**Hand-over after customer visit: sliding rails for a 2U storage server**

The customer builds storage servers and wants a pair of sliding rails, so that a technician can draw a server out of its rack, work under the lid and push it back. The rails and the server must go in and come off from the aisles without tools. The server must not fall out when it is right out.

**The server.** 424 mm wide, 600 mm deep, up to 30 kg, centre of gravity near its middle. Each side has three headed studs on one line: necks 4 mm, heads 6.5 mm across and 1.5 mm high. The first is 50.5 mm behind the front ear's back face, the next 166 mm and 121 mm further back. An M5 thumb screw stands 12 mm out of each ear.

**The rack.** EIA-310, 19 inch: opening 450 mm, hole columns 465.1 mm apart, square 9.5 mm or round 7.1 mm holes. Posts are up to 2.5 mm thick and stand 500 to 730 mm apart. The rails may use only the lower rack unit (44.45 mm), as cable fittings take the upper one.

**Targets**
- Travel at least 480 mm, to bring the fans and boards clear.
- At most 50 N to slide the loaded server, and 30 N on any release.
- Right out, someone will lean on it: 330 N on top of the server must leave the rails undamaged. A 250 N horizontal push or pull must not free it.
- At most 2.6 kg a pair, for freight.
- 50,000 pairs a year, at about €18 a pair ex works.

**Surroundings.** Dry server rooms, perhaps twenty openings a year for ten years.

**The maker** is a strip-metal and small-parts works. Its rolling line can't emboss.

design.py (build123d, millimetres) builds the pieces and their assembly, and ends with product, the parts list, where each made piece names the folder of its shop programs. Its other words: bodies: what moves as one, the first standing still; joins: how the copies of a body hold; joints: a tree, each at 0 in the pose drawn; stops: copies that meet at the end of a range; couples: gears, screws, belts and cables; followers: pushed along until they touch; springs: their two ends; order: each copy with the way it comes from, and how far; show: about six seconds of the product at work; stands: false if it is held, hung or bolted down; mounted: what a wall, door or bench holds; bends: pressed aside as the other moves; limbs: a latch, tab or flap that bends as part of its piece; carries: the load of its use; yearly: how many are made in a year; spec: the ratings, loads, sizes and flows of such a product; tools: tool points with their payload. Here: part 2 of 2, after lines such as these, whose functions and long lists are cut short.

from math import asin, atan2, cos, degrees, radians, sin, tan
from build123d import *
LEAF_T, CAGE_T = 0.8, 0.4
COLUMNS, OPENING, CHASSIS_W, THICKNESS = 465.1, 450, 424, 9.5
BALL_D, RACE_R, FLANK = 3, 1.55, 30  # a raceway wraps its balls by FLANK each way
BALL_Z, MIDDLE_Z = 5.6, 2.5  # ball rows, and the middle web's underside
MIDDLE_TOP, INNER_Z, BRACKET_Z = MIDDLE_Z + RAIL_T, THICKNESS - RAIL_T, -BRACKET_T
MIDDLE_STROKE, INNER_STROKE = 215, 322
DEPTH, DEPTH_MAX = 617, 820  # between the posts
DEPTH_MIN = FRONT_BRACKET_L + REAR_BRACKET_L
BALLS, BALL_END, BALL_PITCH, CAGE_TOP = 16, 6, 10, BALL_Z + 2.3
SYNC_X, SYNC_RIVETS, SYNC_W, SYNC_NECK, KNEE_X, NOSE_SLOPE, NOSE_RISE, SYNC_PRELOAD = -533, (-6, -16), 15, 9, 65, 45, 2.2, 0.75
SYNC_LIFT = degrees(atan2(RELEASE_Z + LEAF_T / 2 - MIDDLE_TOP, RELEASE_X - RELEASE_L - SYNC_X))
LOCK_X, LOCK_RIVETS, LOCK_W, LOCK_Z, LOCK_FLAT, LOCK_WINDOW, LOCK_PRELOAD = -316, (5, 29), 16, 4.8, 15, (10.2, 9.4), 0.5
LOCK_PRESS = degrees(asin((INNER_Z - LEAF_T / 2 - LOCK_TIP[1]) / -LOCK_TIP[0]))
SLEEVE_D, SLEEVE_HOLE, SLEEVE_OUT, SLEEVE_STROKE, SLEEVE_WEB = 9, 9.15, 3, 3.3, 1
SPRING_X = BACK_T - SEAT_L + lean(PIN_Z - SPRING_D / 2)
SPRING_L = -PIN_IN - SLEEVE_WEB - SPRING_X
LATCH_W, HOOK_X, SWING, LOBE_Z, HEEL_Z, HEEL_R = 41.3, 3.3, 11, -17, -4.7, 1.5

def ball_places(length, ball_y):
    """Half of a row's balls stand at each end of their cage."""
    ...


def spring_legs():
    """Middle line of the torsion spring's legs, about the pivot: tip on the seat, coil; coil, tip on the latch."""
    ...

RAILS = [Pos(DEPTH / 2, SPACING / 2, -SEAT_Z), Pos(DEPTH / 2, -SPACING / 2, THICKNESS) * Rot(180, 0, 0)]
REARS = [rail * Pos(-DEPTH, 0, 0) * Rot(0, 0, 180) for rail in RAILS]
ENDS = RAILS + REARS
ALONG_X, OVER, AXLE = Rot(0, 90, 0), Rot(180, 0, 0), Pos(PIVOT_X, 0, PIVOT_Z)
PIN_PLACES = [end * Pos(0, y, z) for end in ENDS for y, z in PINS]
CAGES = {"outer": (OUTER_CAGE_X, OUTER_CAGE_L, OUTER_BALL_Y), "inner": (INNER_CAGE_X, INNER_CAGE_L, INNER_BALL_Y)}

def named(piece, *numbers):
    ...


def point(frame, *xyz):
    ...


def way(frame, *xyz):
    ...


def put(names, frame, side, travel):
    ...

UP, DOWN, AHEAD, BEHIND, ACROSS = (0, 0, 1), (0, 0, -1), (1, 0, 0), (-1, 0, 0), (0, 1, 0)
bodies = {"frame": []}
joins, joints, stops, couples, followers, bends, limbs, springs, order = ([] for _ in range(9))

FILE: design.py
def post_end(e, body, plate, seat, catch, pivot):
    """Seat, pins and latch of end e; gives the steps that fit them to their bracket."""
    end, coil, hinge = ENDS[e - 1], f"Torsion spring-{e}", f"latch {e}"
    pair, axle, front_end = (2 * e - 1, 2 * e), end * AXLE, body == "frame"
    pins, sleeves, coils = (named(piece, *pair) for piece in ("Locating pin", "Sleeve", "Sleeve spring"))
    bodies[body] += [plate, seat, coil, *pins, *coils]
    bodies[hinge] = [catch]
    bodies[body if front_end else hinge].append(pivot)
    joins.extend([[p, seat, "stake"] for p in pins] + [[seat, plate, "stake"], [pivot, seat if front_end else catch, "stake"]])
    # In racks about 450 deep the guide stud stops a rear latch a degree sooner, clear of the post
    joints.append({"name": hinge, "type": "hinge", "on": body, "moves": hinge, "at": point(axle, 0, 0, 0), "axis": way(end, 0, -1, 0), "range": [0, SWING]})
    stops.extend({"joint": hinge, "at": at, "between": [catch, seat]} for at in (0, SWING))
    springs.append({"copy": coil, "from": [body, point(axle, *spring_legs()[0])], "to": [hinge, point(axle, *spring_legs()[-1])]})
    for n, pin in zip(pair, pins):
        place, slide = PIN_PLACES[n - 1], f"sleeve {n}"
        bodies[slide] = [f"Sleeve-{n}"]
        joints.append({"name": slide, "type": "slide", "on": body, "moves": slide, "at": point(place, 0, 0, 0), "axis": way(end, *BEHIND), "range": [0, SLEEVE_STROKE]})
        stops.extend({"joint": slide, "at": at, "between": [f"Sleeve-{n}", other]} for at, other in ((0, pin), (SLEEVE_STROKE, seat)))
        springs.append({"copy": f"Sleeve spring-{n}", "from": [body, point(place, SPRING_X, 0, 0)], "to": [slide, point(place, SPRING_X + SPRING_L, 0, 0)]})
    return [{"group": f"seat {e}", "steps": [{"put": [seat]}, *[put(names, end, AHEAD, 30) for names in (coils, sleeves, pins)]]},
            put([catch], end, DOWN, 20), put([f"@seat {e}"], end, DOWN, 30), put([coil], end, DOWN, 20), put([pivot], end, ACROSS, 50)]


for i, (rail, rear) in enumerate(zip(RAILS, REARS), 1):
    outer, middle, inner, sync, lock, tongue, key, detent, guide, stud, front, back, guide_pin = (f"{piece}-{i}" for piece in (
        "Outer rail", "Middle rail", "Inner rail", "Sync leaf", "Lock leaf", "Release tongue", "Stud catch", "Detent leaf", "Entry guide",
        "Lock stud", "Front bracket", "Rear bracket", "Guide stud"))
    front_rivets, inner_rivets = named("Long rivet", *range(4 * i - 3, 4 * i + 1)), named("Short rivet", *range(6 * i - 5, 6 * i + 1))
    sync_rivets, stop_pin = named("Short rivet", 2 * i + 11, 2 * i + 12), f"Short rivet-{i + 16}"
    detent_rivets = named("Short rivet", 2 * i + 17, 2 * i + 18)
    bodies["frame"] += [outer, guide_pin, detent, *front_rivets, *detent_rivets]
    bodies.update({f"depth {i}": [stop_pin], f"middle {i}": [middle, sync, *sync_rivets, guide, stud],
                   f"inner {i}": [inner, lock, tongue, key, *inner_rivets]})
    for rivets, pieces in ((front_rivets, (outer, front)), (inner_rivets[:2], (inner, lock)), (inner_rivets[2:4], (inner, tongue)), (inner_rivets[4:], (inner, key)),
                           (sync_rivets, (middle, sync)), (detent_rivets, (outer, detent)), ([stud], [middle]), ([guide_pin], [outer]), ([stop_pin], [back])):
        joins += [[rivet, piece, "stake"] for rivet in rivets for piece in pieces]

    def slide(name, on, low, high, side=AHEAD, **more):
        joints.append({"name": f"{name} {i}", "type": "slide", "on": on, "moves": f"{name} {i}",
                       "at": point(rail, -DEPTH / 2, 0, BALL_Z), "axis": way(rail, *side), "range": [low, high], **more})

    slide("depth", "frame", DEPTH_MIN - DEPTH, DEPTH_MAX - DEPTH, BEHIND)  # slides freely; the two latched posts hold the setting
    slide("middle", "frame", 0, MIDDLE_STROKE, holds_by=[detent, inner])
    # Its range ends in the lock, which holds both ways; with the leaf pressed it comes right out
    slide("inner", f"middle {i}", 0, INNER_STROKE, after={f"middle {i}": MIDDLE_STROKE})
    slide("outer cage", "frame", 0, MIDDLE_STROKE / 2)
    slide("inner cage", f"middle {i}", 0, INNER_STROKE / 2)
    stops += [{"joint": f"{name} {i}", "at": at, "between": pair} for name, at, pair in (
        ("depth", DEPTH_MIN - DEPTH, [back, front]), ("depth", DEPTH_MAX - DEPTH, [stop_pin, guide_pin]),
        ("middle", 0, [middle, outer]), ("middle", MIDDLE_STROKE, [middle, outer]),
        ("inner", 0, [inner, middle]), ("inner", INNER_STROKE, [f"lock {i}", stud]))]
    loaded = {}
    for k, (name, drive, member, track) in enumerate((("outer", "middle", middle, outer), ("inner", "inner", inner, middle))):
        first = (4 * (i - 1) + 2 * k) * BALLS + 1
        rows, retainer = [named("Ball", *range(n, n + BALLS)) for n in (first, first + BALLS)], f"{name.title()} cage-{i}"
        carrier, rolling, (x, length, y) = f"{name} cage {i}", f"{name} ball {i}", CAGES[name]
        bodies.update({carrier: [retainer, *rows[0], *rows[1][1:]], rolling: rows[1][:1]})
        joints.append({"name": rolling, "type": "hinge", "on": carrier, "moves": rolling, "axis": way(rail, *UP),
                       "at": point(rail * Pos(x, 0, 0), *ball_places(length, y)[BALLS])})
        couples += [{"follows": follower, "drive": f"{drive} {i}", "ratio": ratio, "between": [rows[1][0], race_of], "friction": True, "planet": True}
                    for follower, ratio, race_of in ((carrier, 0.5, track), (rolling, degrees(1 / BALL_D), member))]
        loaded[name] = {"group": f"{name} cage {i}", "steps": [{"put": rows[0]}, put([retainer], rail, ACROSS, 8), put(rows[1], rail, ACROSS, 8)]}
    limbs += [{"name": f"sync {i}", "of": sync, "box": [[0, -10, 0], [80, 10, THICKNESS]], "at": point(rail, SYNC_X, 0, MIDDLE_TOP + LEAF_T / 2),
               "axis": way(rail, *ACROSS), "range": [0, SYNC_LIFT]},
              {"name": f"lock {i}", "of": lock, "box": [[-70, -10, 0], [0, 10, THICKNESS]], "at": point(rail, LOCK_X, 0, INNER_Z - LEAF_T / 2),
               "axis": way(rail, *ACROSS), "range": [0, LOCK_PRESS]}]
    followers.append({"joint": f"sync {i}", "between": [f"sync {i}", tongue], "toward": 1})
    bends.append([f"lock {i}", stud])
    rear_seat, *rear_steps = post_end(i + 2, f"depth {i}", back, f"Rear seat-{i}", f"Rear latch-{i}", f"Rear pivot-{i}")
    front_seat, *front_steps = post_end(i, "frame", front, f"Front seat-{i}", f"Front latch-{i}", f"Front pivot-{i}")
    order += [
        rear_seat, {"group": f"rear {i}", "steps": [{"put": [back]}, put([stop_pin], rear, DOWN, 15), *rear_steps]},
        front_seat, {"group": f"front {i}", "steps": [{"put": [front]}, *front_steps]},
        loaded["outer"], loaded["inner"],
        {"group": f"inner {i}", "steps": [{"put": [inner]}, put([lock, tongue, key], rail, DOWN, 15), put(inner_rivets, rail, UP, 10)]},
        {"group": f"middle {i}", "steps": [
            {"put": [f"@inner cage {i}"]}, put([middle], rail, AHEAD, 400), put([sync], rail, UP, 20), put(sync_rivets, rail, DOWN, 10),
            put([f"@outer cage {i}"], rail, AHEAD, 450), put([guide], rail, AHEAD, 60), put([stud], rail, UP, 15),
            put([f"@inner {i}"], rail, AHEAD, 620)]},  # home, it lifts the teeth clear of the outer rail
        put([outer], rail, UP, 40), put([f"@front {i}"], rail, AHEAD, 80), put(front_rivets, rail, UP, 30),
        put([f"@middle {i}"], rail, BEHIND, 630), put([detent], rail, BEHIND, 40), put(detent_rivets, rail, DOWN, 10),
        put([f"@rear {i}"], rail, BEHIND, 340), put([guide_pin], rail, DOWN, 10)]


def both(**values):
    return {f"{name} {i}": value for name, value in values.items() for i in (1, 2)}


def made(name, material, finish="zinc steel", **more):
    return {name: {"folder": name.lower().replace(" ", "_"), "material": material, "finish": finish, **more}}


STRIP, MILD, WIRE, LEAF = "structural steel S355", "steel DC01", "cold-heading steel C10C", "stainless spring steel 301"
BLUE = "#4f7480 zinc"

product = {
    "name": "Sliding rail kit for a 2U storage server",
    "yearly": 50000,
    "pieces": {
        **made("Outer rail", STRIP, set=True), **made("Middle rail", STRIP, set=True), **made("Inner rail", STRIP),
        **made("Outer cage", MILD), **made("Inner cage", MILD), "Ball": {"bought": f"BALL {BALL_D}"},
        **made("Entry guide", "acetal (POM)", "light grey plastic", flexible=True), **made("Release tongue", LEAF, "stainless steel"),
        **made("Stud catch", LEAF, "stainless steel", flexible=True), **made("Detent leaf", LEAF, "stainless steel", flexible=True),
        **made("Lock leaf", LEAF, "stainless steel", flexible=True), **made("Sync leaf", LEAF, "stainless steel", flexible=True),
        **made("Front bracket", STRIP), **made("Rear bracket", STRIP),
        **made("Front seat", "zinc", BLUE, set=True), **made("Rear seat", "zinc", BLUE, set=True),
        **made("Front latch", STRIP), **made("Rear latch", STRIP), **made("Front pivot", WIRE, set=True), **made("Rear pivot", WIRE, set=True),
        **made("Sleeve", WIRE), **made("Locating pin", WIRE, set=True), **made("Guide stud", WIRE, set=True), **made("Lock stud", WIRE, set=True),
        **made("Long rivet", WIRE, set=True), **made("Short rivet", WIRE, set=True),
        **made("Sleeve spring", "stainless steel 304", "stainless steel"), **made("Torsion spring", "spring steel", "copper")},
    "bodies": bodies, "joins": joins, "joints": joints, "stops": stops, "couples": couples,
    "followers": followers, "bends": bends, "limbs": limbs, "springs": springs, "order": order,
    "show": [{"move": {**both(depth=80), **{f"latch {e}": SWING for e in range(1, 5)}}, "seconds": 0.8},
             {"move": {**both(depth=0), **{f"latch {e}": 0 for e in range(1, 5)}}, "seconds": 0.8},
             {"move": both(middle=MIDDLE_STROKE), "seconds": 1}, {"move": both(inner=INNER_STROKE), "seconds": 1.3},
             {"move": both(lock=LOCK_PRESS, inner=INNER_STROKE - 0.5), "seconds": 0.3}, {"move": both(inner=0, lock=0), "seconds": 1.3},
             {"move": both(middle=0), "seconds": 1}],
    "carries": [{"on": named("Inner rail", 1, 2), "newtons": 345, "way": [0, -1, 0]}],  # in the rack the rails stand on edge
    "stands": False, "mounted": named("Front seat", 1, 2) + named("Rear seat", 1, 2),
    "spec": {"rated_kg": 35, "grams": 2300, "mates": [["Front seat-1", "rack 19 rail"], ["Front seat-1", "M5"]],
             "swap": {"pull": [1, 0, 0], "grip": "Inner rail-1", "release": "lock 1", "tools": False}},
}
